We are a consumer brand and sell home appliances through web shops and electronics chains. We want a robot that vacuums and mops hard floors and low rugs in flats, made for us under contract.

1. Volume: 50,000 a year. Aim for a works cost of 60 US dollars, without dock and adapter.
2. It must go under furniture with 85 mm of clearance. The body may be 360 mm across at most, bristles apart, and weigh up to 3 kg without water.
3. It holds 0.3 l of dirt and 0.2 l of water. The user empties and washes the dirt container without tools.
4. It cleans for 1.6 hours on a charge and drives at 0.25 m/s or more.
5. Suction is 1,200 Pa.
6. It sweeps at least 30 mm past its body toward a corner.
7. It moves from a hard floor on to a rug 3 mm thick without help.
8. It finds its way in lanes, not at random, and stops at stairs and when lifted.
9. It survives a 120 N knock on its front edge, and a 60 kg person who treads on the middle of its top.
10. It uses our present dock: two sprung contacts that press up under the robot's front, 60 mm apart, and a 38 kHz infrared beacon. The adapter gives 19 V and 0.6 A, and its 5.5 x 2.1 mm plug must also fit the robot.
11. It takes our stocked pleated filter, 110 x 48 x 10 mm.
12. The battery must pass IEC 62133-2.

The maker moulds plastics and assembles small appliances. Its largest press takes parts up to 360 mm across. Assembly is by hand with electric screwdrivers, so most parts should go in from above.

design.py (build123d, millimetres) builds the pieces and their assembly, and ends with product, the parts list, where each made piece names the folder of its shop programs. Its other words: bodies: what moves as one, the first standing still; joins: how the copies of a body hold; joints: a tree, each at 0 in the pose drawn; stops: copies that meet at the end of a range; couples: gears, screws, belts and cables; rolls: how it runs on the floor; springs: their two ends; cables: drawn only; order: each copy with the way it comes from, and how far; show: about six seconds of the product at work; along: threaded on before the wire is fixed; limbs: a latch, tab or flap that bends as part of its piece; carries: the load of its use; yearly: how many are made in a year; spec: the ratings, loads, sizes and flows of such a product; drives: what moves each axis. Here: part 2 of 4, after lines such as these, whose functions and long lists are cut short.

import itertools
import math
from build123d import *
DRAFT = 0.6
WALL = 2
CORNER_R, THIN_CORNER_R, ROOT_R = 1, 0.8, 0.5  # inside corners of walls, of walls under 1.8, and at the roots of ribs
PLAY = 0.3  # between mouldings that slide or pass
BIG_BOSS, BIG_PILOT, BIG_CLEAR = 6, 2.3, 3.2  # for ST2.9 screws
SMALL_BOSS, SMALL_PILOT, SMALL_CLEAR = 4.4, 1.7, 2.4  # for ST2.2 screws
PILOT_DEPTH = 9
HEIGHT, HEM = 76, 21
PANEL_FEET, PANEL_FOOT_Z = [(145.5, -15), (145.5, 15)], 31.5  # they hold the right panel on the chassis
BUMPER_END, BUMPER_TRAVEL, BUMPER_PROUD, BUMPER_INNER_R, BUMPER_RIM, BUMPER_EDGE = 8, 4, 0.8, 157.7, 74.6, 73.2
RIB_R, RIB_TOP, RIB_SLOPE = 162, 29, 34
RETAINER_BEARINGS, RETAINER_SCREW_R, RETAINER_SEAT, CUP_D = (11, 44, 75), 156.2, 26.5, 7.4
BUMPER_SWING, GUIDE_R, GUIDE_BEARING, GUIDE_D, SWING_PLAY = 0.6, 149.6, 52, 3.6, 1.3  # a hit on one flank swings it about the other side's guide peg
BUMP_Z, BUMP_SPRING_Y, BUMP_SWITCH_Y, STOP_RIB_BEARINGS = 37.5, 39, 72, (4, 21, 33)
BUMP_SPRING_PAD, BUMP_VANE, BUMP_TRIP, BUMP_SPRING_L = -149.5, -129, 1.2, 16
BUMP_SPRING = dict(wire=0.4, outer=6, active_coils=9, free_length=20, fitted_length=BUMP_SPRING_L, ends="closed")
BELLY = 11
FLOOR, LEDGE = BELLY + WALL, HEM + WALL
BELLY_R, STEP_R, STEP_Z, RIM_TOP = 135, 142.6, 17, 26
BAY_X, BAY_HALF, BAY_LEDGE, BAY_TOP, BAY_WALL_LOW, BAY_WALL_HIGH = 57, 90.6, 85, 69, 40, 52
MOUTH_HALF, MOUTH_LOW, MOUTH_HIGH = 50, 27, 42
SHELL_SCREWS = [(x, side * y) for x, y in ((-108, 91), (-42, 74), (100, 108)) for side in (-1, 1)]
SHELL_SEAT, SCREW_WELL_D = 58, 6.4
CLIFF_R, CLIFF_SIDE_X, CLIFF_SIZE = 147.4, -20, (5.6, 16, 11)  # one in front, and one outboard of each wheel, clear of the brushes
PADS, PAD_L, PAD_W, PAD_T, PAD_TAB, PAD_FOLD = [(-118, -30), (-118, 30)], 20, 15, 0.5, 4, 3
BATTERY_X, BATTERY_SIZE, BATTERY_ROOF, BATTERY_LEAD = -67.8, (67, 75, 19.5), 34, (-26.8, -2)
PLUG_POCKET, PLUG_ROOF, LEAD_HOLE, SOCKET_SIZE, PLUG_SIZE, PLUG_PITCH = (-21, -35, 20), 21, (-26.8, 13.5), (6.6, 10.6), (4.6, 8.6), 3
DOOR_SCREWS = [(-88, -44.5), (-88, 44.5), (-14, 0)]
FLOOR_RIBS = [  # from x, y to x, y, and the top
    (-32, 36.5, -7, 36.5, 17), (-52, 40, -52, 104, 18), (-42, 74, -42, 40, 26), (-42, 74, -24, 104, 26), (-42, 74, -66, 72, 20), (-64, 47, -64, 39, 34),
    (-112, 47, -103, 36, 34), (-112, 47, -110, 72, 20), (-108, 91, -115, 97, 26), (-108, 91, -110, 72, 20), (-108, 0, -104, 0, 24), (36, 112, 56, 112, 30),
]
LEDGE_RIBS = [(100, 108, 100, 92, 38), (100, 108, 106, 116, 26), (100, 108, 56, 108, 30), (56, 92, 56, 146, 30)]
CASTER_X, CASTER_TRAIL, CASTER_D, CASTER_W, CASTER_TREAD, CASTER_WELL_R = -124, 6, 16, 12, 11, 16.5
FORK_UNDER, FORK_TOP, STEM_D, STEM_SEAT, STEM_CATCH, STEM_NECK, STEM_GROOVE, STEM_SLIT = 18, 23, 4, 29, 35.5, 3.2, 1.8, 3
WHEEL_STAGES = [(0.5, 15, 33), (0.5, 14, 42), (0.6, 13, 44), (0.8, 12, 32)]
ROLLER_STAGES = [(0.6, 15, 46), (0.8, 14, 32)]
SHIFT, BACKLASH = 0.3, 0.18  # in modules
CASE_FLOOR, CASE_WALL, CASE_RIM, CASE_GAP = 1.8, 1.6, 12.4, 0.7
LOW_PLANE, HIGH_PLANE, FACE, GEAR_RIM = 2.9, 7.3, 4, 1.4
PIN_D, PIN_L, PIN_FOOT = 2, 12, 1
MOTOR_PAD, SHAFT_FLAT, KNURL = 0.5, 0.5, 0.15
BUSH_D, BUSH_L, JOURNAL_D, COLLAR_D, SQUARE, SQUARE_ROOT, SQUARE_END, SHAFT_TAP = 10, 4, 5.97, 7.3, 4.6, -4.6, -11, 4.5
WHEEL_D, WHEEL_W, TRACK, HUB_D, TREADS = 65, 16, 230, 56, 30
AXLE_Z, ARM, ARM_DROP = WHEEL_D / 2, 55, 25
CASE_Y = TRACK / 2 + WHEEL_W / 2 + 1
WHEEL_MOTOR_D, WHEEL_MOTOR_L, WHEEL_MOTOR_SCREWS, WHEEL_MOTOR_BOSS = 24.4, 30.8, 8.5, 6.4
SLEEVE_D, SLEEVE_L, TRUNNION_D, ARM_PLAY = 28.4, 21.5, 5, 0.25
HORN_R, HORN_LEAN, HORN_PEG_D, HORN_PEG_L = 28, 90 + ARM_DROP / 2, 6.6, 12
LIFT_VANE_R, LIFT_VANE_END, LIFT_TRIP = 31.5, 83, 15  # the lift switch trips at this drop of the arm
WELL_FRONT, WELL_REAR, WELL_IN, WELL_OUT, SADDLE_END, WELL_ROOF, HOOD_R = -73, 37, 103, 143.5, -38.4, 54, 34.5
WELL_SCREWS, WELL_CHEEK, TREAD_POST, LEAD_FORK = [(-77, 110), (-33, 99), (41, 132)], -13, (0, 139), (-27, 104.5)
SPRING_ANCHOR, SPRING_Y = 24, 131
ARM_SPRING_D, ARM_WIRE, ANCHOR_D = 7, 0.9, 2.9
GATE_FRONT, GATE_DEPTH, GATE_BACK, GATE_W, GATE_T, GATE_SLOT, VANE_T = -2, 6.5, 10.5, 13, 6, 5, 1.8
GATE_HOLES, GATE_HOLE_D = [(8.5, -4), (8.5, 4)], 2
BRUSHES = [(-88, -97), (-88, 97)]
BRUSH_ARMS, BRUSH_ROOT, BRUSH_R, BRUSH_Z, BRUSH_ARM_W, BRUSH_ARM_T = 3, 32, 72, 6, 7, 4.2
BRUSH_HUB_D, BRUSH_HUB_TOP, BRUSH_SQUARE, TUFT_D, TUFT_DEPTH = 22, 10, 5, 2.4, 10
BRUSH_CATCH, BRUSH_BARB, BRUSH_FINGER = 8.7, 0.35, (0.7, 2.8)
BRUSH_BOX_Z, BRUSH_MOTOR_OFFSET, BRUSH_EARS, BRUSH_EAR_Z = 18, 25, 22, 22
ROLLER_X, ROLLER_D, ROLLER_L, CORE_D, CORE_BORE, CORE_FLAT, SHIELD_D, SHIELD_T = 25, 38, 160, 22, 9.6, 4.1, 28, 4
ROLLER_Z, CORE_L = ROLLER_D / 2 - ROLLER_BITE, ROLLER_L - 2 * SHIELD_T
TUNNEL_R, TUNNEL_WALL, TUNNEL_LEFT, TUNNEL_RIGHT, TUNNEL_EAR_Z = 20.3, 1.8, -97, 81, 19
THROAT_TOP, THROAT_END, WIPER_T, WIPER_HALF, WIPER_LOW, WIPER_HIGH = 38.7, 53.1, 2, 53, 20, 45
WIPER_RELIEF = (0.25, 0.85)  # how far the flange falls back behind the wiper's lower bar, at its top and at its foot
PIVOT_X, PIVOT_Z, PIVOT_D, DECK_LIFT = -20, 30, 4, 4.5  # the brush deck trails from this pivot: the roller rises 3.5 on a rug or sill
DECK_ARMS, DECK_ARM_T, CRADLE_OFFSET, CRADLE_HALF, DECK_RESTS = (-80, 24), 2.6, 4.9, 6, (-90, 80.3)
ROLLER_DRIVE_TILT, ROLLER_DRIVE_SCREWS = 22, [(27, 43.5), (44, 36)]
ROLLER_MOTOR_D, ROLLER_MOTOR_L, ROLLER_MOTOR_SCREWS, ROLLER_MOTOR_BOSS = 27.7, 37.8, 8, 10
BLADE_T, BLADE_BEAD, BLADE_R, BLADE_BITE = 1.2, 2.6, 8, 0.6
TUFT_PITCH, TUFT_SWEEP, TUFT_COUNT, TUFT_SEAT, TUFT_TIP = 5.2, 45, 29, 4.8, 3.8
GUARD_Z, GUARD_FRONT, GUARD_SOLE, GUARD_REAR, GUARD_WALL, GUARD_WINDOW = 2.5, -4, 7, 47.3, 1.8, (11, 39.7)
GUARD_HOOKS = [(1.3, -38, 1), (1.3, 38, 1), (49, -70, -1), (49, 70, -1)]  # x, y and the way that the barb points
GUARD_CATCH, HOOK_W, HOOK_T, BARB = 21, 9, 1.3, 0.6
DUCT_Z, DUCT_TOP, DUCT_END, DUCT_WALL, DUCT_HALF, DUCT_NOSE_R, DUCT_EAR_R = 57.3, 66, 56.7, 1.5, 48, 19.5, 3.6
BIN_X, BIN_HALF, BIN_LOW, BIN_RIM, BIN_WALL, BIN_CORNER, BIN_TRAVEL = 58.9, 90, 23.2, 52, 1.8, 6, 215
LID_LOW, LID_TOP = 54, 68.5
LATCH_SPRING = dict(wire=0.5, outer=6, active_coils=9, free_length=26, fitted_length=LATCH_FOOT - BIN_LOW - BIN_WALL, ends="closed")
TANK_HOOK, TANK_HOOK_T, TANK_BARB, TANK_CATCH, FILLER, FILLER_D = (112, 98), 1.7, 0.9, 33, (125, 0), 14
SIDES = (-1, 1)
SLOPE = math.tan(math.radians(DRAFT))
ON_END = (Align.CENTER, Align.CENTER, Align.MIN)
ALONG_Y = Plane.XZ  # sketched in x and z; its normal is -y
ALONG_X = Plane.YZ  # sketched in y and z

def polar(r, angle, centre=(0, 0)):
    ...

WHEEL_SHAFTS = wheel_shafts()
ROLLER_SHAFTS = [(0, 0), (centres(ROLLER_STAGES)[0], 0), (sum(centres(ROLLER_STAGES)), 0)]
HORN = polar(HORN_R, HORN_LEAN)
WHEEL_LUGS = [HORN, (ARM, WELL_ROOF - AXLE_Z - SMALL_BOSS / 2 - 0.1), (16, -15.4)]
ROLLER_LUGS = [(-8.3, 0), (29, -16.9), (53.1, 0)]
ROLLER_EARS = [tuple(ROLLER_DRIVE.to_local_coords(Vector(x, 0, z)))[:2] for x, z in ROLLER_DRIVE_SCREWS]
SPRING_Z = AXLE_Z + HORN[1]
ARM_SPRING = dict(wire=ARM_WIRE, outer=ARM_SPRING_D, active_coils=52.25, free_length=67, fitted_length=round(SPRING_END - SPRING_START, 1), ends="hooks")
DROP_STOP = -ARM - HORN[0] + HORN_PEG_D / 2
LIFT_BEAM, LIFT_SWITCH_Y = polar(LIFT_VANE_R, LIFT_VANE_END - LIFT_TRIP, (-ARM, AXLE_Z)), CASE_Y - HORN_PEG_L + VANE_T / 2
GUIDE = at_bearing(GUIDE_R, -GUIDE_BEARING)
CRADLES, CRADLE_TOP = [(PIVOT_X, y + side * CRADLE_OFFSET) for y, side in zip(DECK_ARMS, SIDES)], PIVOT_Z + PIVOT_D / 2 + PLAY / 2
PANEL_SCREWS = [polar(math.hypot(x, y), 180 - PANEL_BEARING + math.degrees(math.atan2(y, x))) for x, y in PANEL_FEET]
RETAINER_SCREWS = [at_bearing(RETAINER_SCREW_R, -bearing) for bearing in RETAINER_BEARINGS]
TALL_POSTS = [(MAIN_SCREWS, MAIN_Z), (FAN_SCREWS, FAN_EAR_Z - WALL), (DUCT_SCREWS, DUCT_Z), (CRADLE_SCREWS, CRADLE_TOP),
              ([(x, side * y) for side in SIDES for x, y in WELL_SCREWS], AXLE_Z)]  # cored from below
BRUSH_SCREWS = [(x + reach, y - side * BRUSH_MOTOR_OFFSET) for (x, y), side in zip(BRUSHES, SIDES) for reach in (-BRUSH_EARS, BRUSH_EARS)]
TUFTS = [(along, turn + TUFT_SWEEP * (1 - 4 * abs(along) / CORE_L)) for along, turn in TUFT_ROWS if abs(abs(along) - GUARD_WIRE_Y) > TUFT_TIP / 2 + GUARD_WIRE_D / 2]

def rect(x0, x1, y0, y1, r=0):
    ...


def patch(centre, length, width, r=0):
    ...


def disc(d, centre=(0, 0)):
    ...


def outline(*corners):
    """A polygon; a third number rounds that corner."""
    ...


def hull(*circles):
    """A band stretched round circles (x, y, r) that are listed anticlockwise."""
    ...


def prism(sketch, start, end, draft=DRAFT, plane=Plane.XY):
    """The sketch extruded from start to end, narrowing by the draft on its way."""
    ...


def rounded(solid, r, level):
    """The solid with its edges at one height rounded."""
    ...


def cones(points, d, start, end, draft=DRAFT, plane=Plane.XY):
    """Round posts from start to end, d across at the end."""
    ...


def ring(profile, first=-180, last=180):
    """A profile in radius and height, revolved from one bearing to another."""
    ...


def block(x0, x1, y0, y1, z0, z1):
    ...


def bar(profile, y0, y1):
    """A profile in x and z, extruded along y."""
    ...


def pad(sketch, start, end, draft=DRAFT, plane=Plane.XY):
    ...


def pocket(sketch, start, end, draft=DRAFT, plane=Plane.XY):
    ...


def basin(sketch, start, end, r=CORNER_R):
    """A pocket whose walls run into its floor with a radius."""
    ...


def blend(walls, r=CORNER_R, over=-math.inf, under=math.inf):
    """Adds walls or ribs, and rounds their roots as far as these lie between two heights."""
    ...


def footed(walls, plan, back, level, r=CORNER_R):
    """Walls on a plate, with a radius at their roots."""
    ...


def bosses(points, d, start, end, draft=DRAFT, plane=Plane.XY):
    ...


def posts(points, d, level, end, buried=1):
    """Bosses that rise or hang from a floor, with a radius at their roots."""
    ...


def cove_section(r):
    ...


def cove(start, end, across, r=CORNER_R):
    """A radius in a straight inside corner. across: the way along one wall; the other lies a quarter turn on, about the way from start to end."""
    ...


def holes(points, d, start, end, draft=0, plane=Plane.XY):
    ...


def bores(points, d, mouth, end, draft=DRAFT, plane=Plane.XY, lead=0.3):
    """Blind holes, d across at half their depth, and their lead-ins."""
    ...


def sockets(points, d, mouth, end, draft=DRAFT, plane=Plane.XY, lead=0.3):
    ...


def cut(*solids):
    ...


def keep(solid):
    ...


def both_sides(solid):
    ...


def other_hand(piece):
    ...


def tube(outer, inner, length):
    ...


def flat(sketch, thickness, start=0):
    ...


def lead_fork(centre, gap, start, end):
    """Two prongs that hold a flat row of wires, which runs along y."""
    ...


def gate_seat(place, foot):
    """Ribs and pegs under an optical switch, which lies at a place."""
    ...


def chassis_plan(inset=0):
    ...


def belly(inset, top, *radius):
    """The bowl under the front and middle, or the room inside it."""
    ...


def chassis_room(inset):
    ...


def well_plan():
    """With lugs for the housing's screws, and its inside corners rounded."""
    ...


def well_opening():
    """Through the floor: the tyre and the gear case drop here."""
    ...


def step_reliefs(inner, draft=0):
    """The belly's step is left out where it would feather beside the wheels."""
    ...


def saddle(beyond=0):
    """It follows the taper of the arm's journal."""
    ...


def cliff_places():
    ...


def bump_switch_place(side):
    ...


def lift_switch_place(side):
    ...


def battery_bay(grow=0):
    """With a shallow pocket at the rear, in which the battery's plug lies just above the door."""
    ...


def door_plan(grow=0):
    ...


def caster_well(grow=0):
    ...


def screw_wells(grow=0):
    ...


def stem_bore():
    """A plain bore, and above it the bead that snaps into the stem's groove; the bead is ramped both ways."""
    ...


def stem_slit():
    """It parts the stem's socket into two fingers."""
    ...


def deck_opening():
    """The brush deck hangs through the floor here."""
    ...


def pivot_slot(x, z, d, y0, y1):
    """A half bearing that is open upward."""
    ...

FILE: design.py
def make_chassis():
    foot, spring_back = BELLY + 0.5, BUMP_SPRING_PAD + BUMP_SPRING_L
    with BuildPart() as well:  # round a wheel, with the lower saddles of its arm
        add(footed(prism(well_plan(), foot, AXLE_Z), rect(-52, WELL_REAR - 1, WELL_OUT - 1, WELL_OUT + 2), HEM + 1, LEDGE))
        basin(rect(WELL_FRONT + WALL, 0, WELL_IN + WALL, CASE_Y - 2.6, 1.5 * CORNER_R), AXLE_Z, FLOOR)
        pad(rect(-ARM - 5, -ARM + 5, CASE_Y + 15.55, CASE_Y + 17.3), AXLE_Z, AXLE_Z + 3)  # the outer bearing, for the cover's trunnion
        cut(saddle(), pivot_slot(-ARM, AXLE_Z, TRUNNION_D + ARM_PLAY, CASE_Y + 10, WELL_OUT + 1))
    with BuildPart() as cradles:  # of the bumper's springs, with a flared mouth
        y, mouth, under = BUMP_SPRING_Y, spring_back - 7, BUMP_Z - BUMP_SPRING["outer"] / 2 - 0.1
        pad(rect(mouth, spring_back + 1.8, y - 5.4, y + 5.4), foot, BUMP_Z + 3.5)
        pocket(outline((mouth - 2, y - 4.7), (mouth + 3, y - 3.4), (spring_back + 0.04, y - 3.4), (spring_back + 0.04, y + 3.4), (mouth + 3, y + 3.4), (mouth - 2, y + 4.7)), BUMP_Z + 3.5, foot)
        add(prism(rect(mouth, spring_back + 1, y - 0.9, y + 0.9), foot, under) - bar(outline((mouth - 1, under - 2), (mouth + 4, under + 0.5), (mouth - 1, under + 0.5)), y - 2, y + 2))
        mirror(about=Plane.XZ)
    with BuildPart() as seats:
        bosses([(CASTER_X, 0)], STEM_D + 4.5, FORK_TOP + 1, STEM_SEAT)
        bosses([(CASTER_X, 0)], STEM_D + 2.4, STEM_SEAT, STEM_CATCH + 0.3)
        cut(stem_slit())
        for side in SIDES:
            gate_seat(bump_switch_place(side), foot)
        for x, y in CRADLES:  # bearings of the brush deck, and the ribs that it rests on
            add(prism(patch((x, y), 2 * CRADLE_HALF, 3), foot, CRADLE_TOP) - pivot_slot(x, PIVOT_Z, PIVOT_D + PLAY, y - 2, y + 2))
        add([prism(rect(GUARD_REAR + 2.6, BAY_X - 1.5, y - 0.9, y + 0.9), foot, TUNNEL_EAR_Z) for y in DECK_RESTS])
        pad(rect(BAY_X - 2.35, BAY_X, -BAY_HALF - 2.2, BAY_HALF + 2.2), foot, HEM)
        add([place * prism(patch((0, 0), CLIFF_SIZE[0] + 3, CLIFF_SIZE[1] + 3, 1), HEM + 1, RIB_TOP) for place in cliff_places()])
        bosses(PANEL_SCREWS, SMALL_BOSS, HEM + 1, PANEL_FOOT_Z - WALL / 2)
    screw_posts, ribs = [*TALL_POSTS, (BRUSH_SCREWS, BRUSH_EAR_Z)], []
    for rows, level, front in ((FLOOR_RIBS, FLOOR, -200), (LEDGE_RIBS, LEDGE, BAY_X - 1)):
        for x0, y0, x1, y1, top in rows:
            rib, plate = (hull((x0, y0, r), (x1, y1, r)) for r in (0.75, 2))
            ribs += both_sides(footed(prism(rib, foot, top), plate & rect(front, 200, -200, 200), level - 1, level, ROOT_R))
    with BuildPart() as inside:
        pad(disc(2 * RIB_R), foot, FLOOR, 0)
        blend([*both_sides(well.part), caster_well(WALL)], over=FLOOR - 0.1, under=FLOOR + 0.1)
        (cellar, plugs), (rear, left, right) = battery_bay(WALL), PLUG_POCKET
        add(footed(cellar, door_plan(WALL), foot, FLOOR + WALL))  # on the step that takes the battery's door
        add(plugs)
        corners = (BATTERY_X + BATTERY_SIZE[0] / 2 + 1 + WALL, PLUG_ROOF + WALL), (rear + WALL, FLOOR + WALL)
        add([cove(*[(x - (z - BELLY) * SLOPE, y, z) for y in (right - 1.5, left + 1.5)], (1, 0, 0)) for x, z in corners])
        add([*[post for x, y in SHELL_SCREWS for post in posts([(x, y)], SCREW_WELL_D + 3.4, LEDGE if x > BAY_X else FLOOR, SHELL_SEAT - 0.3)],
             *cones(SHELL_SCREWS, SCREW_WELL_D + 3, SHELL_SEAT - 1, SHELL_SEAT),
             *posts(DOOR_SCREWS, BIG_BOSS, FLOOR + WALL, FLOOR + PILOT_DEPTH + 1.2),
             *posts(BRUSHES, 14, FLOOR, BRUSH_BOX_Z),
             *[post for points, top in screw_posts for post in posts(points, BIG_BOSS, FLOOR, top, FLOOR - foot)]])
        add([cradles.part, seats.part])
        add(ribs)
        keep(chassis_room(1))
    with BuildPart() as chassis:
        pad(chassis_plan(), HEM, RIM_TOP)
        blend(belly(0, HEM))
        basin(chassis_plan(WALL), RIM_TOP, LEDGE)
        cut(belly(WALL, HEM + 3, CORNER_R))
        add([inside.part, *both_sides(cove(*[(BAY_X - WALL - (HEM - FLOOR) * SLOPE, y, FLOOR) for y in (BAY_HALF + 2, 122)], (-1, 0, 0)))])
        # the bin's bay: ledges, side walls, and a front wall with the dirt mouth
        pocket(rect(BAY_X, 200, -BAY_LEDGE, BAY_LEDGE), RIM_TOP + 1, HEM - 2, 0)
        pocket(rect(BAY_X + 20, 200, -BAY_HALF - 0.05, BAY_HALF + 0.05), RIM_TOP + 1, LEDGE)
        with BuildPart(mode=Mode.PRIVATE) as bay:
            pad(rect(BAY_X - 2.2, BAY_X, -BAY_HALF - 2, BAY_HALF + 2), HEM, BAY_WALL_LOW)
            pad(rect(BAY_X - 2.2, BAY_X, -60, 60), HEM, BAY_WALL_HIGH)
            pocket(rect(40, 70, -MOUTH_HALF - 0.1, MOUTH_HALF + 0.1), BAY_WALL_HIGH, MOUTH_LOW)
            for side in SIDES:
                low, high = (prism(rect(x, 150, side * (BAY_HALF - 0.1), side * (BAY_HALF + 2.5)), HEM, top) for x, top in ((BAY_X - 2.2, BAY_WALL_LOW), (BAY_X + 14, BAY_TOP)))
                add(footed(low + high, rect(BAY_X - 1, 140, side * (BAY_HALF - 2), side * (BAY_HALF + 4.5)), HEM + 1, LEDGE))
                pad(rect(BAY_X - 1, BIN_X + 0.3, side * 79, side * 81), HEM, BIN_LOW + 3)  # the bin stops here
                x, y = TANK_HOOK
                catch = prism(rect(x - 5.5, x + 5.5, side * (y + 0.15), side * (y + 2.5)), HEM + 1, TANK_CATCH - 0.1)
                add(footed(catch, rect(x - 6.5, x + 6.5, side * (y + 1), side * (y + 3.5)), HEM + 1, LEDGE, ROOT_R))
            keep(prism(chassis_plan(0.6), HEM, HEIGHT))
        add(bay.part)
        # hollows from below
        cut(*battery_bay(), caster_well(), stem_bore(), *screw_wells(), *[core for points, top in TALL_POSTS for core in cones(points, 3.2, BELLY - 1, top - PILOT_DEPTH - 1.5)])
        cut(prism(door_plan(0.2), BELLY, FLOOR), *both_sides(prism(well_opening(), AXLE_Z, BELLY - 1)))
        # openings
        x, y = TANK_HOOK
        openings = both_sides(prism(rect(x - HOOK_W / 2 - PLAY, x + HOOK_W / 2 + PLAY, y + 0.15, y - TANK_HOOK_T - TANK_BARB - 0.3), HEM - 1, LEDGE + 0.5, 0))
        for k, (x, y) in enumerate(RETAINER_SCREWS):  # notches clear the retainers' cups
            r = CUP_D / 2 + SWING_PLAY
            openings += both_sides(prism(rect(x - r - (6 if k == 0 else 0), x + BUMPER_TRAVEL + r - 0.8, y - r, y + (r if k == 0 else 12), r / 2), RIM_TOP + 1, HEM - 1))
        (x, y), r = GUIDE, GUIDE_D / 2  # the pegs' slots stop the bumper's return and keep its tips from spreading; they are free on their inner side
        openings += both_sides(prism(rect(x - r - 0.06, x + BUMPER_TRAVEL + r + PLAY, y - r - SWING_PLAY, y + r + 0.25, r), RIM_TOP + 1, HEM - 1))
        cliff = prism(patch((0, 0), CLIFF_SIZE[0] + 0.3, CLIFF_SIZE[1] + 0.3), RIB_TOP, LEDGE) + prism(patch((0, 0), CLIFF_SIZE[0] - 1.2, CLIFF_SIZE[1] - 3.6), LEDGE, HEM - 1, 0)
        openings += [place * cliff for place in cliff_places()]
        openings += [prism(patch((x + end * (PAD_L - PAD_T) / 2, y), 1.4, PAD_TAB + 0.4), BELLY - 1, FLOOR + 0.5, 0) for x, y in PADS for end in SIDES]
        cut(*openings, *step_reliefs(WELL_OUT - 2 * WALL), prism(deck_opening(), BELLY - 1, FLOOR + 0.5, 0), prism(patch(LEAD_HOLE, 8.4, 11.5, 1), PLUG_ROOF - 1, PLUG_ROOF + 3, 0))
        # holes
        pilots = [bores(DOOR_SCREWS, BIG_PILOT, FLOOR, FLOOR + PILOT_DEPTH), bores(PANEL_SCREWS, SMALL_PILOT, PANEL_FOOT_Z - WALL / 2, LEDGE),
                  *[bores(points, BIG_PILOT, top, top - PILOT_DEPTH) for points, top in screw_posts]]
        cut(*cones(SHELL_SCREWS, BIG_CLEAR, SHELL_SEAT - 3, SHELL_SEAT, 0), *cones(BRUSHES, 10.2, BRUSH_BOX_Z, BELLY - 1), *[hole for shafts, _ in pilots for hole in shafts])
        cut(*[lead for _, leads in pilots for lead in leads])
    return chassis.part


def make_battery_door():
    with BuildPart() as door:
        pad(door_plan(), FLOOR, BELLY)
        for y in (-28, 0, 28):  # ribs locate it in the bay and carry the battery
            pad(patch((BATTERY_X, y), BATTERY_SIZE[0], 1.2), FLOOR, FLOOR + 0.8)
        holes(DOOR_SCREWS, BIG_CLEAR, BELLY, FLOOR)
    return door.part


def make_battery():
    """Four 18650 cells side by side in a shrink sleeve."""
    length, width, height = BATTERY_SIZE
    with BuildPart() as pack:
        pad(patch((0, height / 2), width, height, height / 2 - 0.5), -length / 2, length / 2, 0, ALONG_X)
        chamfer(pack.faces().filter_by(Axis.X).edges(), 0.8)
    return pack.part


def make_battery_socket():
    """On the main board's lead; it comes out of the pocket with the battery."""
    depth, width = SOCKET_SIZE
    with BuildPart() as socket:
        pad(patch((0, 0), depth, width), -7, 6, 0)
        pocket(patch((0, 0), *[size + 0.2 for size in PLUG_SIZE]), -7, -1, 0)
        cut(block(-depth, 0, -1.7, 1.7, -5.1, -2.6))
    return socket.part


def make_battery_plug():
    """On the battery's lead; its latch keys it and holds it in the socket."""
    face = -PLUG_SIZE[0] / 2
    with BuildPart() as plug:
        pad(patch((0, 0), *PLUG_SIZE), -17, -1, 0)
        add(bar(outline((face, -5), (face - 0.5, -5), (face, -3)), -1.5, 1.5))
    return plug.part


def make_battery_cushion():
    return flat(patch((0, 0), 30, 50, 3), 1)


def make_charging_pad(folded=True):
    """Its tabs pass through the floor and are folded over; z = 0 is the chassis's underside."""
    edge, top = PAD_L / 2, WALL + PAD_T
    with BuildPart() as contact:
        pad(patch((0, 0), PAD_L - 4 * PAD_T, PAD_W, 2), -PAD_T, 0, 0)
        tip = [(edge, top, 0.7), (edge - PAD_FOLD, top), (edge - PAD_FOLD, WALL), (edge - PAD_T, WALL, 0.2)] if folded else [(edge, WALL + PAD_FOLD - 0.2), (edge - PAD_T, WALL + PAD_FOLD - 0.2)]
        tab = bar(outline((edge - 2, 0), (edge - 2, -PAD_T), (edge, -PAD_T, 2 * PAD_T), *tip, (edge - PAD_T, 0, PAD_T)), -PAD_TAB / 2, PAD_TAB / 2)
        add([tab, tab.mirror(Plane.YZ)])
    return contact.part


def make_cliff_sensor():
    """An infrared lamp and receiver that look down through two lenses."""
    depth, width, height = CLIFF_SIZE
    with BuildPart() as sensor:
        pad(patch((0, 0), depth, width, 0.6), 0, height, 0)
        pad(patch((0, 0), depth - 1.6, width - 4, 0.6), 0, -WALL + 0.2, 0)
        holes([(0, -3), (0, 3)], 3, -WALL, -1)
    return sensor.part


def make_bin_sensor():
    with BuildPart() as sensor:
        pad(patch((0, 0), 12, 5, 0.8), 0, 12, 0)
    return sensor.part


def make_optical_switch():
    """A vane that enters the slot from -x breaks the beam, and may go on for 6 mm. A dead lamp or a broken lead reads as tripped."""
    with BuildPart() as gate:
        pad(rect(GATE_FRONT, GATE_BACK, -GATE_W / 2, GATE_W / 2, 0.4), 0, GATE_T, 0)
        pocket(rect(GATE_FRONT - 1, GATE_DEPTH, -GATE_SLOT / 2, GATE_SLOT / 2), 0, GATE_T, 0)
        holes([(0, GATE_T / 2)], 1, -GATE_SLOT / 2 - 0.5, GATE_SLOT / 2 + 0.5, plane=ALONG_Y)
        holes(GATE_HOLES, GATE_HOLE_D, 0, GATE_T)
    return gate.part


# Caster


def axle_keyhole():
    """The axle snaps in from below; the slit above it lets the cheek spring."""
    x, z, neck = CASTER_TRAIL, CASTER_D / 2, PIN_D / 2 - 0.25
    return disc(PIN_D - 0.04, (x, z)) + outline((x - neck, z), (x - neck, z - 1.5), (x - 2, z - 5), (x + 2, z - 5), (x + neck, z - 1.5), (x + neck, z), (x + 0.5, z), (x + 0.5, z + 7), (x - 0.5, z + 7), (x - 0.5, z))


def make_caster_fork():
    """Its cheeks reach forward as skids, which lift the roller on to a carpet's edge."""
    half = CASTER_W / 2 + PLAY
    with BuildPart() as fork:
        bosses([(0, 0)], 2 * CASTER_WELL_R - 1.6, FORK_UNDER, FORK_UNDER + 2.4)
        bosses([(0, 0)], STEM_D + 5, FORK_UNDER, FORK_TOP)
        cheek = bar(hull((CASTER_TRAIL, CASTER_D / 2, 3.6), (11, FORK_UNDER + 0.5, 1), (-11.5, FORK_UNDER + 0.5, 1), (-11.3, BELLY + 1.5, 1), (0, 5, 2)), 0, 12) & prism(rect(-20, 20, half - 0.1, half + 2.9), FORK_UNDER, 0)
        add(both_sides(cheek))
        holes([(0, 0)], STEM_D - 0.07, FORK_UNDER, FORK_TOP)
        cut(bar(axle_keyhole(), -12, 12))
    return fork.part


def make_caster_roller():
    """Only its hub touches the fork."""
    r, half, rim, bore = CASTER_D / 2, CASTER_W / 2, CASTER_TREAD / 2, PIN_D / 2 + 0.1
    with BuildPart() as roller:
        with BuildSketch(Plane.XZ):
            with BuildLine():
                ThreePointArc((r - 1, rim), (r, 0), (r - 1, -rim))
                Polyline((r - 1, -rim), (r - 2.7, -rim), (r - 2.8, -1), (2.9, -1), (2.8, -half), (bore, -half), (bore, half), (2.8, half), (2.9, 1), (r - 2.8, 1), (r - 2.7, rim), (r - 1, rim))
            make_face()
        revolve(axis=Axis.Z)
    return roller.part


def stem_profile(grooved=True):
    """The chassis's fingers snap into the groove, so that the caster pulls out from below."""
    r, neck, catch = STEM_D / 2, STEM_NECK / 2, STEM_CATCH - FORK_UNDER
    notch = [(r, catch - STEM_GROOVE), (neck, catch - STEM_GROOVE), (neck, catch), (r, catch)] if grooved else []
    return [(0, -1.4), (3, -1.4), (3.3, -1.1), (3.3, 0), (r, 0), *notch, (r, catch + 1.4), (r - 0.6, catch + 2.6), (0, catch + 2.6)]


def make_caster_stem():
    with BuildPart() as stem:
        add(ring(outline(*stem_profile())))
    return stem.part


# Side brushes


def make_brush_gearmotor():
    """A flat spur gearbox with an upright motor; z = 0 seats on the chassis"""
    motor, ear = (BRUSH_MOTOR_OFFSET, 0), BRUSH_EAR_Z - BRUSH_BOX_Z
    ears = [(BRUSH_MOTOR_OFFSET, side * BRUSH_EARS) for side in SIDES]
    with BuildPart() as unit:
        pad(hull((0, 0, 8.6), (*motor, 17)), 0, 12, 0)
        bosses([(0, 0)], 10, 0, BELLY - BRUSH_BOX_Z, 0)
        bosses([(0, 0)], 6, 12, 13, 0)
        pad(hull((*ears[0], 3.6), (*ears[1], 3.6)), ear, ear + WALL, 0)
        holes(ears, BIG_CLEAR, ear, ear + WALL)
        holes([(0, 0)], 7.1, BELLY - BRUSH_BOX_Z, 6)
    return unit.part


def make_brush_motor():
    with BuildPart() as motor:
        Cylinder(16, 17, align=ON_END)
        fillet(motor.edges().filter_by(GeomType.CIRCLE).sort_by(Axis.Z)[0], 0.8)
    return motor.part


def make_brush_motor_cap():
    with BuildPart() as cap:
        Cylinder(15.6, 2.5, align=ON_END)
        bosses([(0, 0)], 7, 2.5, 4, 0)
        for x in (-10, 10):
            pad(patch((x, 0), 0.5, 2.4), 2.5, 5.5, 0)
    return cap.part


def make_brush_shaft():
    with BuildPart() as shaft:
        bosses([(0, 0)], 7, BRUSH_HUB_TOP, BRUSH_BOX_Z + 5.9, 0)
        pad(patch((0, 0), BRUSH_SQUARE, BRUSH_SQUARE, 0.6), BRUSH_HUB_TOP, BRUSH_Z - 1.4, 0)  # 5 mm square drive, with a groove for the brush's snap
        chamfer(shaft.faces().sort_by(Axis.Z)[0].edges(), 0.4)
        pocket(disc(10) - patch((0, 0), BRUSH_SQUARE - 0.8, BRUSH_SQUARE - 0.8), BRUSH_CATCH - 0.1, BRUSH_HUB_TOP, 0)
    return shaft.part


def make_felt_washer():
    return flat(disc(14) - disc(7.4), 1)


def make_brush_hub():
    r, low = BRUSH_HUB_D / 2, BRUSH_Z - 3
    with BuildPart() as hub:
        add(ring(outline((0, low), (r - 3, low), (r, BRUSH_Z - 1.5), (r + 0.03, BRUSH_Z), (r - 0.05, BRUSH_HUB_TOP - 0.2), (0, BRUSH_HUB_TOP - 0.2))))
        for k in range(BRUSH_ARMS):
            plan = Rot(0, 0, k * 360 / BRUSH_ARMS) * outline((r - 4, -BRUSH_ARM_W / 2 - 1), (BRUSH_ROOT, 0.4 - BRUSH_ARM_W / 2, 0.8), (BRUSH_ROOT, BRUSH_ARM_W / 2 - 0.4, 0.8), (r - 4, BRUSH_ARM_W / 2 + 1))
            pad(plan, BRUSH_Z, BRUSH_Z + BRUSH_ARM_T / 2, 8)
            pad(plan, BRUSH_Z, BRUSH_Z - BRUSH_ARM_T / 2, 8)
            cut(Rot(0, 0, k * 360 / BRUSH_ARMS) * cones([(0, BRUSH_Z)], TUFT_D, BRUSH_ROOT, BRUSH_ROOT - TUFT_DEPTH, 0, ALONG_X)[0])
        cut(ring(outline((5.1, low + 2), (r - 3.6, low + 2), (r - 2, BRUSH_Z - 0.3), (r - 1.9, BRUSH_HUB_TOP), (5, BRUSH_HUB_TOP))))
        # the square socket, with a snap finger in two of its sides
        face, root, top, (thick, wide) = BRUSH_SQUARE / 2 + 0.07, low + 0.9, BRUSH_HUB_TOP - 0.2, BRUSH_FINGER
        pocket(patch((0, 0), 2 * face + 0.1, 2 * face + 0.1), low, BRUSH_HUB_TOP)
        pocket(patch((0, 0), 11, wide + 1.4), BRUSH_HUB_TOP, root)
        finger = bar(outline((face + 0.05, root), (face, BRUSH_CATCH), (face - BRUSH_BARB, BRUSH_CATCH + 0.25), (face - BRUSH_BARB, BRUSH_CATCH + 0.45), (face + 0.05, top), (face + thick, top), (face + thick + 0.07, root)), -wide / 2, wide / 2)
        add([finger, finger.mirror(Plane.YZ)])
    return hub.part


def make_brush_tuft():
    """Nylon bristles that fan out from an arm and down to the floor."""
    reach, count, spread = BRUSH_R - BRUSH_ROOT, 7, 1.9
    with BuildPart() as tuft:
        bosses([(0, BRUSH_Z)], TUFT_D, BRUSH_ROOT - TUFT_DEPTH, BRUSH_ROOT + 2.5, 0, ALONG_X)
        for tip_z, shorter, strands in ((0.4, 0, count), (2.4, 2, count - 1)):
            edge = []
            for k in range(strands):
                y = (k - (strands - 1) / 2) * spread
                edge += [(reach - shorter, y - 0.4), (reach - shorter, y + 0.4), (reach / 4, (y + spread / 2) * 0.3)]
            slope = Plane((BRUSH_ROOT + 0.5, 0, BRUSH_Z + (tip_z - 1.4) / 2), x_dir=(reach, 0, tip_z - BRUSH_Z + 0.4), z_dir=(BRUSH_Z - 0.4 - tip_z, 0, reach))
            pad(outline((0, 0.9), (0, -0.9), *edge[:-1]), -0.3, 0.4, 0, slope)
    return tuft.part


# Gears and their cases. In a case, z runs along the shafts from the motor's face and x toward the output.


def gear_outline(module, teeth, shift):
    """Involute teeth, 20 degrees, with the first one on +x."""
    pressure, pitch = math.radians(20), module * teeth / 2
    base, root, tip = pitch * math.cos(pressure), pitch + module * (shift - 1.25), pitch + module * (shift + 1)
    involute = lambda r: math.tan(angle := math.acos(min(base / r, 1))) - angle
    half = lambda r: math.degrees((math.pi / 2 + 2 * shift * math.tan(pressure) - BACKLASH / 2) / teeth + involute(pitch) - involute(r))
    start = max(base, root)
    with BuildSketch() as sketch:
        with BuildLine():
            for k in range(teeth):
                turn, step = k * 360 / teeth, 360 / teeth
                for side in SIDES:
                    ThreePointArc(*[polar(r, turn + side * half(r)) for r in (start, 0.6 * start + 0.4 * tip, tip)])
                Line(polar(tip, turn - half(tip)), polar(tip, turn + half(tip)))
                gap = [polar(r, angle) for r, angle in ((start, turn + half(start)), (root, turn + half(start)), (root, turn + step - half(start)), (start, turn + step - half(start)))]
                Polyline(*(gap if start > root + 1e-6 else gap[1:3]))
        make_face()
    return sketch.sketch


def tip_r(module, teeth, shift):
    return module * (teeth / 2 + 1 + shift)


def root_r(module, teeth):
    """Of a stage's wheel."""
    return module * (teeth / 2 - 1.25 - SHIFT)


def gear_wheel(module, teeth, low, hub_r, web_on_top):
    """A toothed rim on a thin web."""
    pad(gear_outline(module, teeth, -SHIFT), low, low + FACE, 0)
    rim = root_r(module, teeth) - GEAR_RIM
    mouth, floor = (low - 0.1, low + FACE - 1.8) if web_on_top else (low + FACE + 0.1, low + 1.8)
    cut(ring(outline((hub_r, mouth), (rim, mouth), (rim - 0.1, floor), (hub_r + 0.1, floor))))


def shaft_flat(d, low, high):
    return block(d / 2 - SHAFT_FLAT, d, -d, d, low, high)


def motor_pinion(stage, shaft):
    """The shaft's flat drives it; the flat's end and a boss of the cover keep it in mesh."""
    with BuildPart() as pinion:
        pad(gear_outline(stage[0], stage[1], SHIFT), LOW_PLANE, LOW_PLANE + FACE, 0)
        pocket(disc(shaft - 0.03) & rect(-shaft, shaft / 2 - SHAFT_FLAT - 0.01, -shaft, shaft), LOW_PLANE, LOW_PLANE + FACE, 0)
        holes([(0, 0)], shaft - 0.4, LOW_PLANE, LOW_PLANE + 0.4, 45)
    return pinion.part


def cluster_gear(driven, driving, wheel_low):
    """The wheel of one stage and the pinion of the next."""
    top = HIGH_PLANE + FACE
    with BuildPart() as gear:
        gear_wheel(driven[0], driven[2], LOW_PLANE if wheel_low else HIGH_PLANE, 2.6, wheel_low)
        pad(gear_outline(driving[0], driving[1], SHIFT), *((LOW_PLANE + FACE, top) if wheel_low else (LOW_PLANE, HIGH_PLANE)), 0)
        sockets([(0, 0)], PIN_D + 0.14, LOW_PLANE, top, 0)
    return gear.part


def make_wheel_pinion():
    return motor_pinion(WHEEL_STAGES[0], 2)


def make_first_gear():
    return cluster_gear(*WHEEL_STAGES[0:2], True)


def make_second_gear():
    return cluster_gear(*WHEEL_STAGES[1:3], False)


def make_third_gear():
    return cluster_gear(*WHEEL_STAGES[2:4], True)


def make_roller_pinion():
    return motor_pinion(ROLLER_STAGES[0], 2.3)


def make_roller_gear():
    return cluster_gear(*ROLLER_STAGES, True)


def make_output_gear():
    """It is pressed on to the output shaft's knurl, down to the collar."""
    module, _, teeth = WHEEL_STAGES[-1]
    with BuildPart() as gear:
        gear_wheel(module, teeth, HIGH_PLANE, 5.2, True)
        sockets([(0, 0)], JOURNAL_D - 0.07, HIGH_PLANE, HIGH_PLANE + FACE, 0)
    return gear.part


def shaft_profile(stock=0):
    """stock: what is left on the bush's journal for grinding."""
    r, collar, top, end = JOURNAL_D / 2, COLLAR_D / 2, CASE_RIM + 2.8, JOURNAL_D / 2 - 0.1
    return [(0, SQUARE_END), (end - 0.3, SQUARE_END), (end, SQUARE_END + 0.3), (end, SQUARE_ROOT), (r + stock, SQUARE_ROOT), (r + stock, LOW_PLANE), (collar, LOW_PLANE), (collar, HIGH_PLANE),
            (r, HIGH_PLANE), (r, top - 0.4), (r - 0.4, top), (0, top)]


def make_output_shaft():
    """Its square drives a wheel or the roller; a wheel's screw carries no torque."""
    with BuildPart() as shaft:
        add(ring(outline(*shaft_profile())))
        pocket(disc(10) - patch((0, 0), SQUARE, SQUARE), SQUARE_END, SQUARE_ROOT, 0)
        holes([(0, 0)], 2.5, SQUARE_END, SQUARE_END + SHAFT_TAP)
        holes([(0, 0)], 2.05, SQUARE_END, SQUARE_END + SHAFT_TAP + 1.5)
    return shaft.part


def make_output_bush():
    with BuildPart() as bush:
        add(tube(BUSH_D, 6, BUSH_L))
        chamfer(bush.edges().filter_by(GeomType.CIRCLE), 0.3)
    return bush.part


def case_plan(stages, shafts, screw, grow):
    """The room round the gears and the motor's screws."""
    gap = CASE_GAP + grow
    wheels = [(*shaft, tip_r(module, teeth, -SHIFT) + gap) for (module, _, teeth), shaft in zip(stages, shafts[1:])]
    return hull((0, 0, tip_r(*stages[0][:2], SHIFT) + gap), (0, -screw, 2.5 + gap), *wheels[-2:], wheels[len(wheels) // 2 - 1], (0, screw, 2.5 + gap))


def lug_webs(lugs, shafts, width):
    """From each lug toward the nearest shaft."""
    return [hull((*lug, width / 2), (*min(shafts, key=lambda shaft: math.dist(shaft, lug)), width / 2)) for lug in lugs]


def horn_webs(columns):
    """From the motor's axis, tapering to each column."""
    return [hull((*column, SMALL_BOSS / 2 + 1), (0, 0, 6.4)) for column in columns]


def gear_case(stages, shafts, screw, boss, lugs, columns):
    """The half that carries the motor, the pins and the output's bush. columns: the lugs that stand free of the wall."""
    seat = LOW_PLANE - 0.2
    with BuildPart() as case:
        pad(case_plan(stages, shafts, screw, CASE_WALL + 0.1) + lug_webs([lug for lug in lugs if lug not in columns], shafts, SMALL_BOSS + 0.2), 0, CASE_RIM)
        for web in horn_webs(columns):
            pad(web, 0, CASE_FLOOR)
        if columns:
            bosses(columns, SMALL_BOSS - 0.1, CASE_FLOOR, CASE_RIM)
        basin(case_plan(stages, shafts, screw, 0), CASE_RIM, CASE_FLOOR, THIN_CORNER_R)
        bosses(shafts[1:-1], 4.6, CASE_FLOOR, seat)
        bosses(shafts[-1:], BUSH_D + 3.4, CASE_FLOOR, seat)
        blend(cones(shafts[-1:], BUSH_D + 3.4, 0, seat - BUSH_L - 1.5), ROOT_R)
        holes(shafts[-1:], BUSH_D - 0.05, seat, seat - BUSH_L)  # the bush's press seat; the shaft's collar traps it there
        sockets(shafts[-1:], BUSH_D + 0.06, seat, seat - BUSH_L + 2.7)
        holes(shafts[-1:], 6.5, seat, -10, DRAFT)
        sockets(shafts[1:-1], PIN_D + 0.04, seat, PIN_FOOT, 0)
        holes([(0, 0)], boss + 0.1, 0, CASE_FLOOR)
        bosses([(0, -screw), (0, screw)], 4.8, CASE_FLOOR, CASE_FLOOR + MOTOR_PAD)
        holes([(0, -screw), (0, screw)], 2.8, 0, CASE_FLOOR + MOTOR_PAD)
        sockets(lugs, SMALL_PILOT, CASE_RIM, CASE_RIM - PILOT_DEPTH)
    return case.part


def gear_cover(stages, shafts, screw, lugs, columns):
    top, seat = CASE_RIM + CASE_FLOOR, HIGH_PLANE + FACE + 0.2
    with BuildPart() as cover:
        pad(case_plan(stages, shafts, screw, CASE_WALL) + lug_webs([lug for lug in lugs if lug not in columns], shafts, SMALL_BOSS + 0.1) + horn_webs(columns), CASE_RIM, top)
        add(prism(case_plan(stages, shafts, screw, -0.1), CASE_RIM, seat + 0.1, 0) - prism(case_plan(stages, shafts, screw, -1.1), CASE_RIM, seat, 0))  # the lap that keeps the grease in
        bosses(shafts[1:-1], 4.6, CASE_RIM, seat)
        bosses(shafts[-1:], 9.4, CASE_RIM, seat)
        bosses(shafts[:1], 5.6, CASE_RIM, HIGH_PLANE)
        holes(shafts[:1], 3, HIGH_PLANE, CASE_RIM, DRAFT)
        bosses(shafts[-1:], 9.4, top, CASE_RIM + 4.4)
        sockets(shafts[1:-1], PIN_D + 0.06, seat, PIN_FOOT + PIN_L + 0.2, 0)
        sockets(shafts[-1:], JOURNAL_D + 0.2, seat, CASE_RIM + 3.1)
        holes(lugs, SMALL_CLEAR, CASE_RIM, top)
    return cover.part


def can_motor(d, length, boss, boss_h, screw, shaft, tabs):
    with BuildPart() as motor:
        bosses([(0, 0)], d, 0, 4 - length, 0)
        fillet(motor.edges().filter_by(GeomType.CIRCLE).sort_by(Axis.Z)[-1], 0.8)
        bosses([(0, 0)], d - 1, 4 - length, -length, 0)
        bosses([(0, 0)], boss, 0, boss_h, 0)
        for x in (-d / 3, d / 3):  # terminals
            pad(patch((x, 0), 0.4, 2.6), -length, -length - tabs, 0)
        holes([(0, -screw), (0, screw)], 2.5, 0, -3)
        holes([(0, 0)], shaft + 0.04, boss_h, -length)
    return motor.part


# Wheel modules


def lift_vane():
    """An arc about the arm's pivot, from the horn's peg rearward."""
    sector = outline((0, 0), polar(2 * HORN_R, LIFT_VANE_END), polar(2 * HORN_R, HORN_LEAN - 2))
    return (disc(2 * LIFT_VANE_R + 3.6) - disc(2 * LIFT_VANE_R - 3.6)) & sector

def make_left_gear_case():
    with BuildPart() as case:
        add(gear_case(WHEEL_STAGES, WHEEL_SHAFTS, WHEEL_MOTOR_SCREWS, WHEEL_MOTOR_BOSS, WHEEL_LUGS, [HORN]))
        add(prism(disc(SLEEVE_D + 2 * SLEEVE_L * SLOPE), 0, CASE_FLOOR) - prism(case_plan(WHEEL_STAGES, WHEEL_SHAFTS, WHEEL_MOTOR_SCREWS, 0.5), 0, CASE_FLOOR, 0))
        bosses([(0, 0)], SLEEVE_D, 0, -SLEEVE_L)  # the arm's journal
        cut(rounded(cones([(0, 0)], WHEEL_MOTOR_D + 0.2, -SLEEVE_L, 0)[0], THIN_CORNER_R, 0))
        bosses([HORN], HORN_PEG_D - 0.1, 0, -HORN_PEG_L)  # stops the drop
        pad(lift_vane(), VANE_T - HORN_PEG_L, -HORN_PEG_L)
        holes([HORN], HORN_PEG_D - 3.4, -HORN_PEG_L, 0, DRAFT)
    return case.part


def make_right_gear_case():
    return other_hand(make_left_gear_case())


def make_left_gear_cover():
    with BuildPart() as cover:
        add(gear_cover(WHEEL_STAGES, WHEEL_SHAFTS, WHEEL_MOTOR_SCREWS, WHEEL_LUGS, [HORN]))
        top = CASE_RIM + CASE_FLOOR
        bosses([(0, 0)], TRUNNION_D + 3, top, top + 1)  # bears on the well's outer wall, in which the trunnion runs
        bosses([(0, 0)], TRUNNION_D - 0.06, top + 1, top + 4)
        holes([(0, 0)], 2.2, top + 4, top - 0.3, DRAFT)
    return cover.part


def make_right_gear_cover():
    return other_hand(make_left_gear_cover())


def make_wheel_motor():
    """A 370 can with a Hall board and its socket on the tail."""
    with BuildPart() as motor:
        add(can_motor(WHEEL_MOTOR_D, WHEEL_MOTOR_L, WHEEL_MOTOR_BOSS, 1.7, WHEEL_MOTOR_SCREWS, 2, 3))
        tail = -WHEEL_MOTOR_L - 1
        pad(disc(WHEEL_MOTOR_D - 1) - disc(4), tail, tail - 1.2, 0)
        for x, y in (polar(9, 150), polar(9, 210)):
            pad(patch((x, y), 2, 2), tail - 1.2, tail - 4, 0)
        pad(patch((9.4, 0), 3.6, 9), tail - 1.2, tail - 6, 0)
    return motor.part


def make_wheel_rotor():
    """The shaft, with the encoder's magnet disc."""
    with BuildPart() as rotor:
        bosses([(0, 0)], 2, LOW_PLANE + FACE, -WHEEL_MOTOR_L - 6, 0)
        chamfer(rotor.edges().filter_by(GeomType.CIRCLE).sort_by(Axis.Z)[-1], 0.2)
        cut(shaft_flat(2, LOW_PLANE, CASE_RIM))
        bosses([(0, 0)], 13.5, -WHEEL_MOTOR_L - 3.2, -WHEEL_MOTOR_L - 5.7, 0)
    return rotor.part


def make_wheel_hub():
    r, near, far, web = HUB_D / 2, -1, -1 - WHEEL_W, SQUARE_END - WALL
    mid = (near + far) / 2
    with BuildPart() as hub:
        add(ring(outline((0, web), (r - 2.1, web, CORNER_R), (r - 2, far), (r - 0.1, far), (r, mid - 1.2), (r + 1.2, mid - 1), (r + 1.2, mid + 1), (r, mid + 1.2), (r - 0.1, near), (r - 2, near),
                         (r - 2.15, SQUARE_END, CORNER_R), (4.7, SQUARE_END, CORNER_R), (4.6, SQUARE_ROOT), (0, SQUARE_ROOT))))
        blend([prism(Rot(0, 0, 60 * k + 30) * rect(4, r - 1.5, -0.65, 0.65), SQUARE_END - 0.5, SQUARE_ROOT - 1) for k in range(6)], ROOT_R)
        pocket(patch((0, 0), SQUARE + 0.12, SQUARE + 0.12), SQUARE_ROOT, SQUARE_END)
        holes([(0, 0)], 2.8, web, SQUARE_ROOT)
    return hub.part


def make_tyre():
    """Two staggered rows of blocks, moulded over the hub's ridge."""
    r, inner, near, far = WHEEL_D / 2, HUB_D / 2, -1, -1 - WHEEL_W
    mid, step = (near + far) / 2, 360 / TREADS
    with BuildPart() as tyre:
        add(ring(outline((inner - 0.1, far), (r - 0.9, far), (r - 0.1, far + 1), (r, mid), (r - 0.1, near - 1), (r - 0.9, near), (inner - 0.1, near),
                         (inner, mid + 1.2), (inner + 1.2, mid + 1), (inner + 1.2, mid - 1), (inner, mid - 1.2))))
        groove = rect(r - 1.6, r + 2, -1.2, 1.2)
        for row, (start, end) in enumerate(((near + 0.5, mid + 0.4), (far - 0.5, mid - 0.4))):
            notch = prism(groove, start, end, 1.5)
            cut(*[Rot(0, 0, (k + 0.25 + row / 2) * step) * notch for k in range(TREADS)])
    return tyre.part


def hood(grow):
    """The room over the tyre."""
    room = (bar(disc(2 * (HOOD_R + grow), (0, AXLE_Z)), WELL_IN - 2, CASE_Y + 4) & prism(rect(-50, 50, WELL_IN + WALL + 0.2 - grow, CASE_Y + 0.3 + grow), AXLE_Z + 6, HEIGHT)).solid()
    return room.fillet(THIN_CORNER_R + grow, room.edges().filter_by(GeomType.ELLIPSE))


def arm_room():
    """The housing is open where the gear case swings."""
    edge = CASE_Y - PLAY - 0.25
    return prism(outline((-90, edge), (WELL_CHEEK, edge), (WELL_CHEEK + 50 * SLOPE, edge + 50), (-90, edge + 50)), AXLE_Z, WELL_ROOF + WALL + 0.5)


def make_right_wheel_housing():
    """It closes the saddles over the arm's journal, covers the tyre and anchors the spring."""
    top = WELL_ROOF + WALL
    with BuildPart() as housing:
        pad(rect(WELL_FRONT, WELL_REAR, WELL_IN, WELL_OUT, 1), AXLE_Z, top)
        add(hood(WALL - 0.3))
        for x, y in WELL_SCREWS:
            pad(hull((x, y, 3.8), (min(max(x, WELL_FRONT + 2), WELL_REAR - 2), max(y, WELL_IN + 2), 3.8)), AXLE_Z, AXLE_Z + WALL)
        front, rear, inner, outer, r = WELL_FRONT + WALL, WELL_REAR - WALL, WELL_IN + WALL, WELL_OUT - WALL, 1.5 * CORNER_R
        basin(outline((front, inner, r), (rear, inner, r), (rear, outer, r), (SADDLE_END, outer), (SADDLE_END, CASE_Y - 2.6), (front, CASE_Y - 2.6, r)), AXLE_Z, WELL_ROOF)
        cut(arm_room())
        cut(hood(0), saddle())
        pocket(patch((HORN[0] - ARM, CASE_Y), HORN_PEG_D + 1, 2 * HORN_PEG_L + 1), AXLE_Z, top + 0.5)  # the arm's peg and vane pass here when the housing goes on
        pocket(rect(HORN[0] - ARM, 5 - ARM, LIFT_SWITCH_Y - VANE_T, LIFT_SWITCH_Y + VANE_T), WELL_ROOF - 1, top + 0.5)
        pad(rect(DROP_STOP - 0.06, DROP_STOP + 7, CASE_Y - 3.8, CASE_Y - 1.4), top, SPRING_Z + 2)
        gate_seat(lift_switch_place(1), top)
        lead_fork(LEAD_FORK, 3.2, top, LID_TOP - 1)
        anchor = [(SPRING_ANCHOR, SPRING_Y)]
        bosses(anchor, 5.8, top, SPRING_Z - 1)
        pad(rect(SPRING_ANCHOR, WELL_REAR - 0.5, SPRING_Y - 0.7, SPRING_Y + 0.7) + rect(SPRING_ANCHOR - 0.7, SPRING_ANCHOR + 0.7, CASE_Y + 2, WELL_OUT - 0.5), top, SPRING_Z - 1.3)
        bosses(anchor, BIG_BOSS, WELL_ROOF, WELL_ROOF - 5)
        sockets(anchor, BIG_PILOT, SPRING_Z - 1, WELL_ROOF - 4)
        holes(WELL_SCREWS, BIG_CLEAR, AXLE_Z, AXLE_Z + WALL)
    return housing.part


def make_left_wheel_housing():
    return other_hand(make_right_wheel_housing())


def coil(spring):
    return tube(spring["outer"], spring["outer"] - 2 * spring["wire"], spring["fitted_length"])


def make_arm_spring():
    """The odd quarter coil crosses the hooks: the horn's column lies level and the anchor screw stands upright. They are drawn as closed eyes, to the middle of the wire"""
    length, bore, r = ARM_SPRING["fitted_length"], ARM_SPRING_D - 2 * ARM_WIRE, (ARM_SPRING_D - ARM_WIRE) / 2
    with BuildPart() as spring:
        with Locations((0, 0, bore)):
            add(tube(ARM_SPRING_D, bore, length - 2 * bore))
        with Locations(Pos(0, 0, r) * Rot(90, 0, 0), Pos(0, 0, length - r) * Rot(0, 90, 0)):
            Torus(r, ARM_WIRE / 2)
        Box(2 * ARM_SPRING_D, 2 * ARM_SPRING_D, length, align=ON_END, mode=Mode.INTERSECT)
    return spring.part


def make_bumper_spring():
    return coil(BUMP_SPRING)


def make_latch_spring():
    return coil(LATCH_SPRING)


# Roller


def make_roller_gear_case():
    with BuildPart() as case:
        add(gear_case(ROLLER_STAGES, ROLLER_SHAFTS, ROLLER_MOTOR_SCREWS, ROLLER_MOTOR_BOSS, ROLLER_LUGS, []))
        for web in lug_webs(ROLLER_EARS, ROLLER_SHAFTS, 7):
            add(prism(web, 0, CASE_FLOOR) - prism(case_plan(ROLLER_STAGES, ROLLER_SHAFTS, ROLLER_MOTOR_SCREWS, 0.5), 0, CASE_FLOOR, 0))
        holes(ROLLER_EARS, SMALL_CLEAR, 0, CASE_FLOOR)
    return case.part


def make_roller_gear_cover():
    return gear_cover(ROLLER_STAGES, ROLLER_SHAFTS, ROLLER_MOTOR_SCREWS, ROLLER_LUGS, [])


def make_roller_motor():
    return can_motor(ROLLER_MOTOR_D, ROLLER_MOTOR_L, ROLLER_MOTOR_BOSS, 2, ROLLER_MOTOR_SCREWS, 2.3, 5)


def make_roller_rotor():
    with BuildPart() as rotor:
        bosses([(0, 0)], 2.3, 12, 1 - ROLLER_MOTOR_L, 0)
        chamfer(rotor.edges().filter_by(GeomType.CIRCLE), 0.2)
        cut(shaft_flat(2.3, LOW_PLANE, CASE_RIM))
    return rotor.part


def arch(r, low):
    """Round above the roller's axis, with legs that splay down to low."""
    x, z = polar(r, DRAFT, (0, ROLLER_Z))
    foot = x + (z - low) * SLOPE
    with BuildSketch() as sketch:
        with BuildLine():
            ThreePointArc((ROLLER_X + x, z), (ROLLER_X, ROLLER_Z + r), (ROLLER_X - x, z))
            Polyline((ROLLER_X - x, z), (ROLLER_X - foot, low), (ROLLER_X + foot, low), (ROLLER_X + x, z))
        make_face()
    return sketch.sketch


def tunnel_room(grow=0):
    tunnel = (bar(arch(TUNNEL_R + grow, BELLY), -110, 110) & prism(rect(-20, 70, TUNNEL_LEFT - grow, TUNNEL_RIGHT + grow), BELLY, 50)).solid()
    tunnel = tunnel.fillet(THIN_CORNER_R, tunnel.faces().sort_by(Axis.Y)[0].edges().sort_by(Axis.Z)[1:])
    throat = prism(rect(ROLLER_X, THROAT_END - TUNNEL_WALL + grow, -MOUTH_HALF - grow, MOUTH_HALF + grow, 1.2), BELLY, THROAT_TOP + grow)
    return tunnel + rounded(throat, THIN_CORNER_R, THROAT_TOP + grow) + prism(rect(ROLLER_X, 80, 0.05 - MOUTH_HALF, MOUTH_HALF - 0.05), BELLY, TUNNEL_EAR_Z)


def throat_outlet():
    return block(THROAT_END - 3, THROAT_END + 1, 1 - MOUTH_HALF, MOUTH_HALF - 1, MOUTH_LOW, THROAT_TOP - 0.1)


def wiper_relief():
    """Under the throat the flange follows the arc about the pivot, so that the felt brushes the sill and is not wedged against it as the deck rises."""
    top, foot = (THROAT_END - depth for depth in WIPER_RELIEF)
    return bar(outline((foot, TUNNEL_EAR_Z), (THROAT_END + 1, TUNNEL_EAR_Z), (THROAT_END + 1, MOUTH_LOW), (top, MOUTH_LOW)), -60, 60)


def wiper_edge(lift):
    """Where the wiper's top edge is, in x and z, when the deck has risen by an angle."""
    reach, rise = THROAT_END + WIPER_T - PIVOT_X, WIPER_HIGH - PIVOT_Z
    return polar(math.hypot(reach, rise), math.degrees(math.atan2(rise, reach)) + lift, (PIVOT_X, PIVOT_Z))


def trunnion_ends(y, side):
    return y + side * (DECK_ARM_T / 2 - 0.3), y + side * (CRADLE_OFFSET + 2)


def make_roller_housing():
    """The floating brush deck: it trails from two trunnions, rests on two ears, and rises until its lugs meet the intake duct."""
    r, face, half = TUNNEL_R + TUNNEL_WALL, TUNNEL_RIGHT + WALL, MOUTH_HALF + TUNNEL_WALL
    lift = math.radians(DECK_LIFT)
    stop = PIVOT_Z + (DUCT_Z - PIVOT_Z - (THROAT_END - PIVOT_X) * math.sin(lift)) / math.cos(lift)
    plan = rect(ROLLER_X - r, ROLLER_X + r, TUNNEL_LEFT - TUNNEL_WALL, face + 1) + rect(ROLLER_X, THROAT_END, -half, half)
    with BuildPart() as housing:
        add(bar(arch(r, BELLY), -110, 110) & prism(rect(-20, 70, TUNNEL_LEFT - TUNNEL_WALL, face + 1), TUNNEL_EAR_Z, 50))
        blend([prism(rect(PIVOT_X - 4, ROLLER_X - 10, y - DECK_ARM_T / 2, y + DECK_ARM_T / 2), TUNNEL_EAR_Z, PIVOT_Z + 4) for y in DECK_ARMS], THIN_CORNER_R, TUNNEL_EAR_Z)
        pad(rect(ROLLER_X, THROAT_END + 1, -half, half), TUNNEL_EAR_Z, THROAT_TOP + TUNNEL_WALL)
        corner = Plane((ROLLER_X + r, half - 0.12, ROLLER_Z), x_dir=(1, 0, 0)).location * cove_section(CORNER_R)  # where the throat's sides meet the tunnel
        add(both_sides(Solid.revolve(corner.face(), 75, Axis((ROLLER_X, 0, ROLLER_Z), (0, -1, 0))) & block(0, 70, 0, 70, TUNNEL_EAR_Z, THROAT_TOP + TUNNEL_WALL)))
        pad(plan, TUNNEL_EAR_Z, BELLY)
        cut(bar(outline((GUARD_REAR + 1, BELLY), (THROAT_END, TUNNEL_EAR_Z), (70, TUNNEL_EAR_Z), (70, BELLY)), -60, 60))
        pad(rect(THROAT_END - WALL, THROAT_END + 1, -WIPER_HALF - 0.3, WIPER_HALF + 0.3), TUNNEL_EAR_Z, WIPER_HIGH)  # the wiper's flange
        root = THROAT_END - WALL + (THROAT_TOP + TUNNEL_WALL - TUNNEL_EAR_Z) * SLOPE
        add(cove(*[(root, side * (half - 0.5), THROAT_TOP + TUNNEL_WALL) for side in SIDES], (-1, 0, 0), THIN_CORNER_R))
        for side in SIDES:
            pad(rect(THROAT_END - 1.7, THROAT_END + 1, side * 40, side * 47), WIPER_HIGH, stop)
        cut(block(THROAT_END, 70, -60, 60, 0, 60), wiper_relief())
        for y in DECK_RESTS:
            pad(rect(ROLLER_X + r - 1.5, THROAT_END, y - 2.4, y + 2.4), TUNNEL_EAR_Z, TUNNEL_EAR_Z + WALL)
        for x, y, way in GUARD_HOOKS:
            pad(rect(x + way * 0.15, ROLLER_X, y - 6, y + 6), TUNNEL_EAR_Z, GUARD_CATCH - 0.1)
        for y, side in zip(DECK_ARMS, SIDES):
            bosses([(PIVOT_X, PIVOT_Z)], PIVOT_D, *[-end for end in trunnion_ends(y, side)], 0, ALONG_Y)
        for x, z in ROLLER_DRIVE_SCREWS:
            pad(rect(x - 2.4, x + 2.4, face - 10, face + 1), TUNNEL_EAR_Z + 4, z + 2.2)
        cut(tunnel_room(), throat_outlet(), block(-20, 70, face, 110, 0, 60))
        cut(bar(disc(BUSH_D + 3.7, (ROLLER_X, ROLLER_Z)) + rect(ROLLER_X - 5, ROLLER_X + 5, 0, ROLLER_Z), TUNNEL_RIGHT - 1, face))
        sockets(ROLLER_DRIVE_SCREWS, SMALL_PILOT, -face, 8 - face, plane=ALONG_Y)
    return housing.part


def make_pivot_cap():
    """It closes a cradle over the deck's trunnion."""
    screws = [(end * CRADLE_HALF, 0) for end in SIDES]
    with BuildPart() as cap:
        pad(hull(*[(*screw, BIG_BOSS / 2) for screw in screws]), 0, WALL)
        holes(screws, BIG_CLEAR, 0, WALL)
    return cap.part


def make_throat_wiper():
    """A felt frame that slides on the bin bay's wall as the deck floats; y = 0 is the floor. Its lower bar is stuck back into the flange's relief, and is drawn flat"""
    return flat(rect(-WIPER_HALF, WIPER_HALF, WIPER_LOW, WIPER_HIGH, 1.5) - rect(1 - MOUTH_HALF, MOUTH_HALF - 1, MOUTH_LOW, THROAT_TOP, 1), WIPER_T)


def core_bore(inset=0):
    """Its two flats key the end caps."""
    return disc(CORE_BORE - 2 * inset) & rect(inset - CORE_FLAT, CORE_FLAT - inset, -CORE_D, CORE_D)


def core_section():
    """A thick tube with two keyhole slots for the blades."""
    slots = [disc(BLADE_BEAD + 0.2, (side * BLADE_R, 0)) + rect(side * BLADE_R, side * CORE_D, -BLADE_T / 2 - 0.1, BLADE_T / 2 + 0.1) for side in SIDES]
    return disc(CORE_D) - core_bore() - slots


def tuft_places():
    """Two staggered rows of tufts in a V, in blind holes, with gaps at the guard's wires. The V's ends lead, so that it gathers the dirt toward the throat."""
    return [Pos(0, 0, along) * Rot(0, 0, turn) * Pos(CORE_D / 2 - TUFT_SEAT, 0, 0) * Rot(0, 90, 0) for along, turn in TUFTS]


def make_roller_core():
    with BuildPart() as core:
        pad(core_section(), -CORE_L / 2, CORE_L / 2, 0)
        drilled = ring(outline((0, -0.7), (TUFT_D / 2, 0), (TUFT_D / 2, TUFT_SEAT + 1), (0, TUFT_SEAT + 1)))
        cut(*[place * drilled for place in tuft_places()])
    return core.part
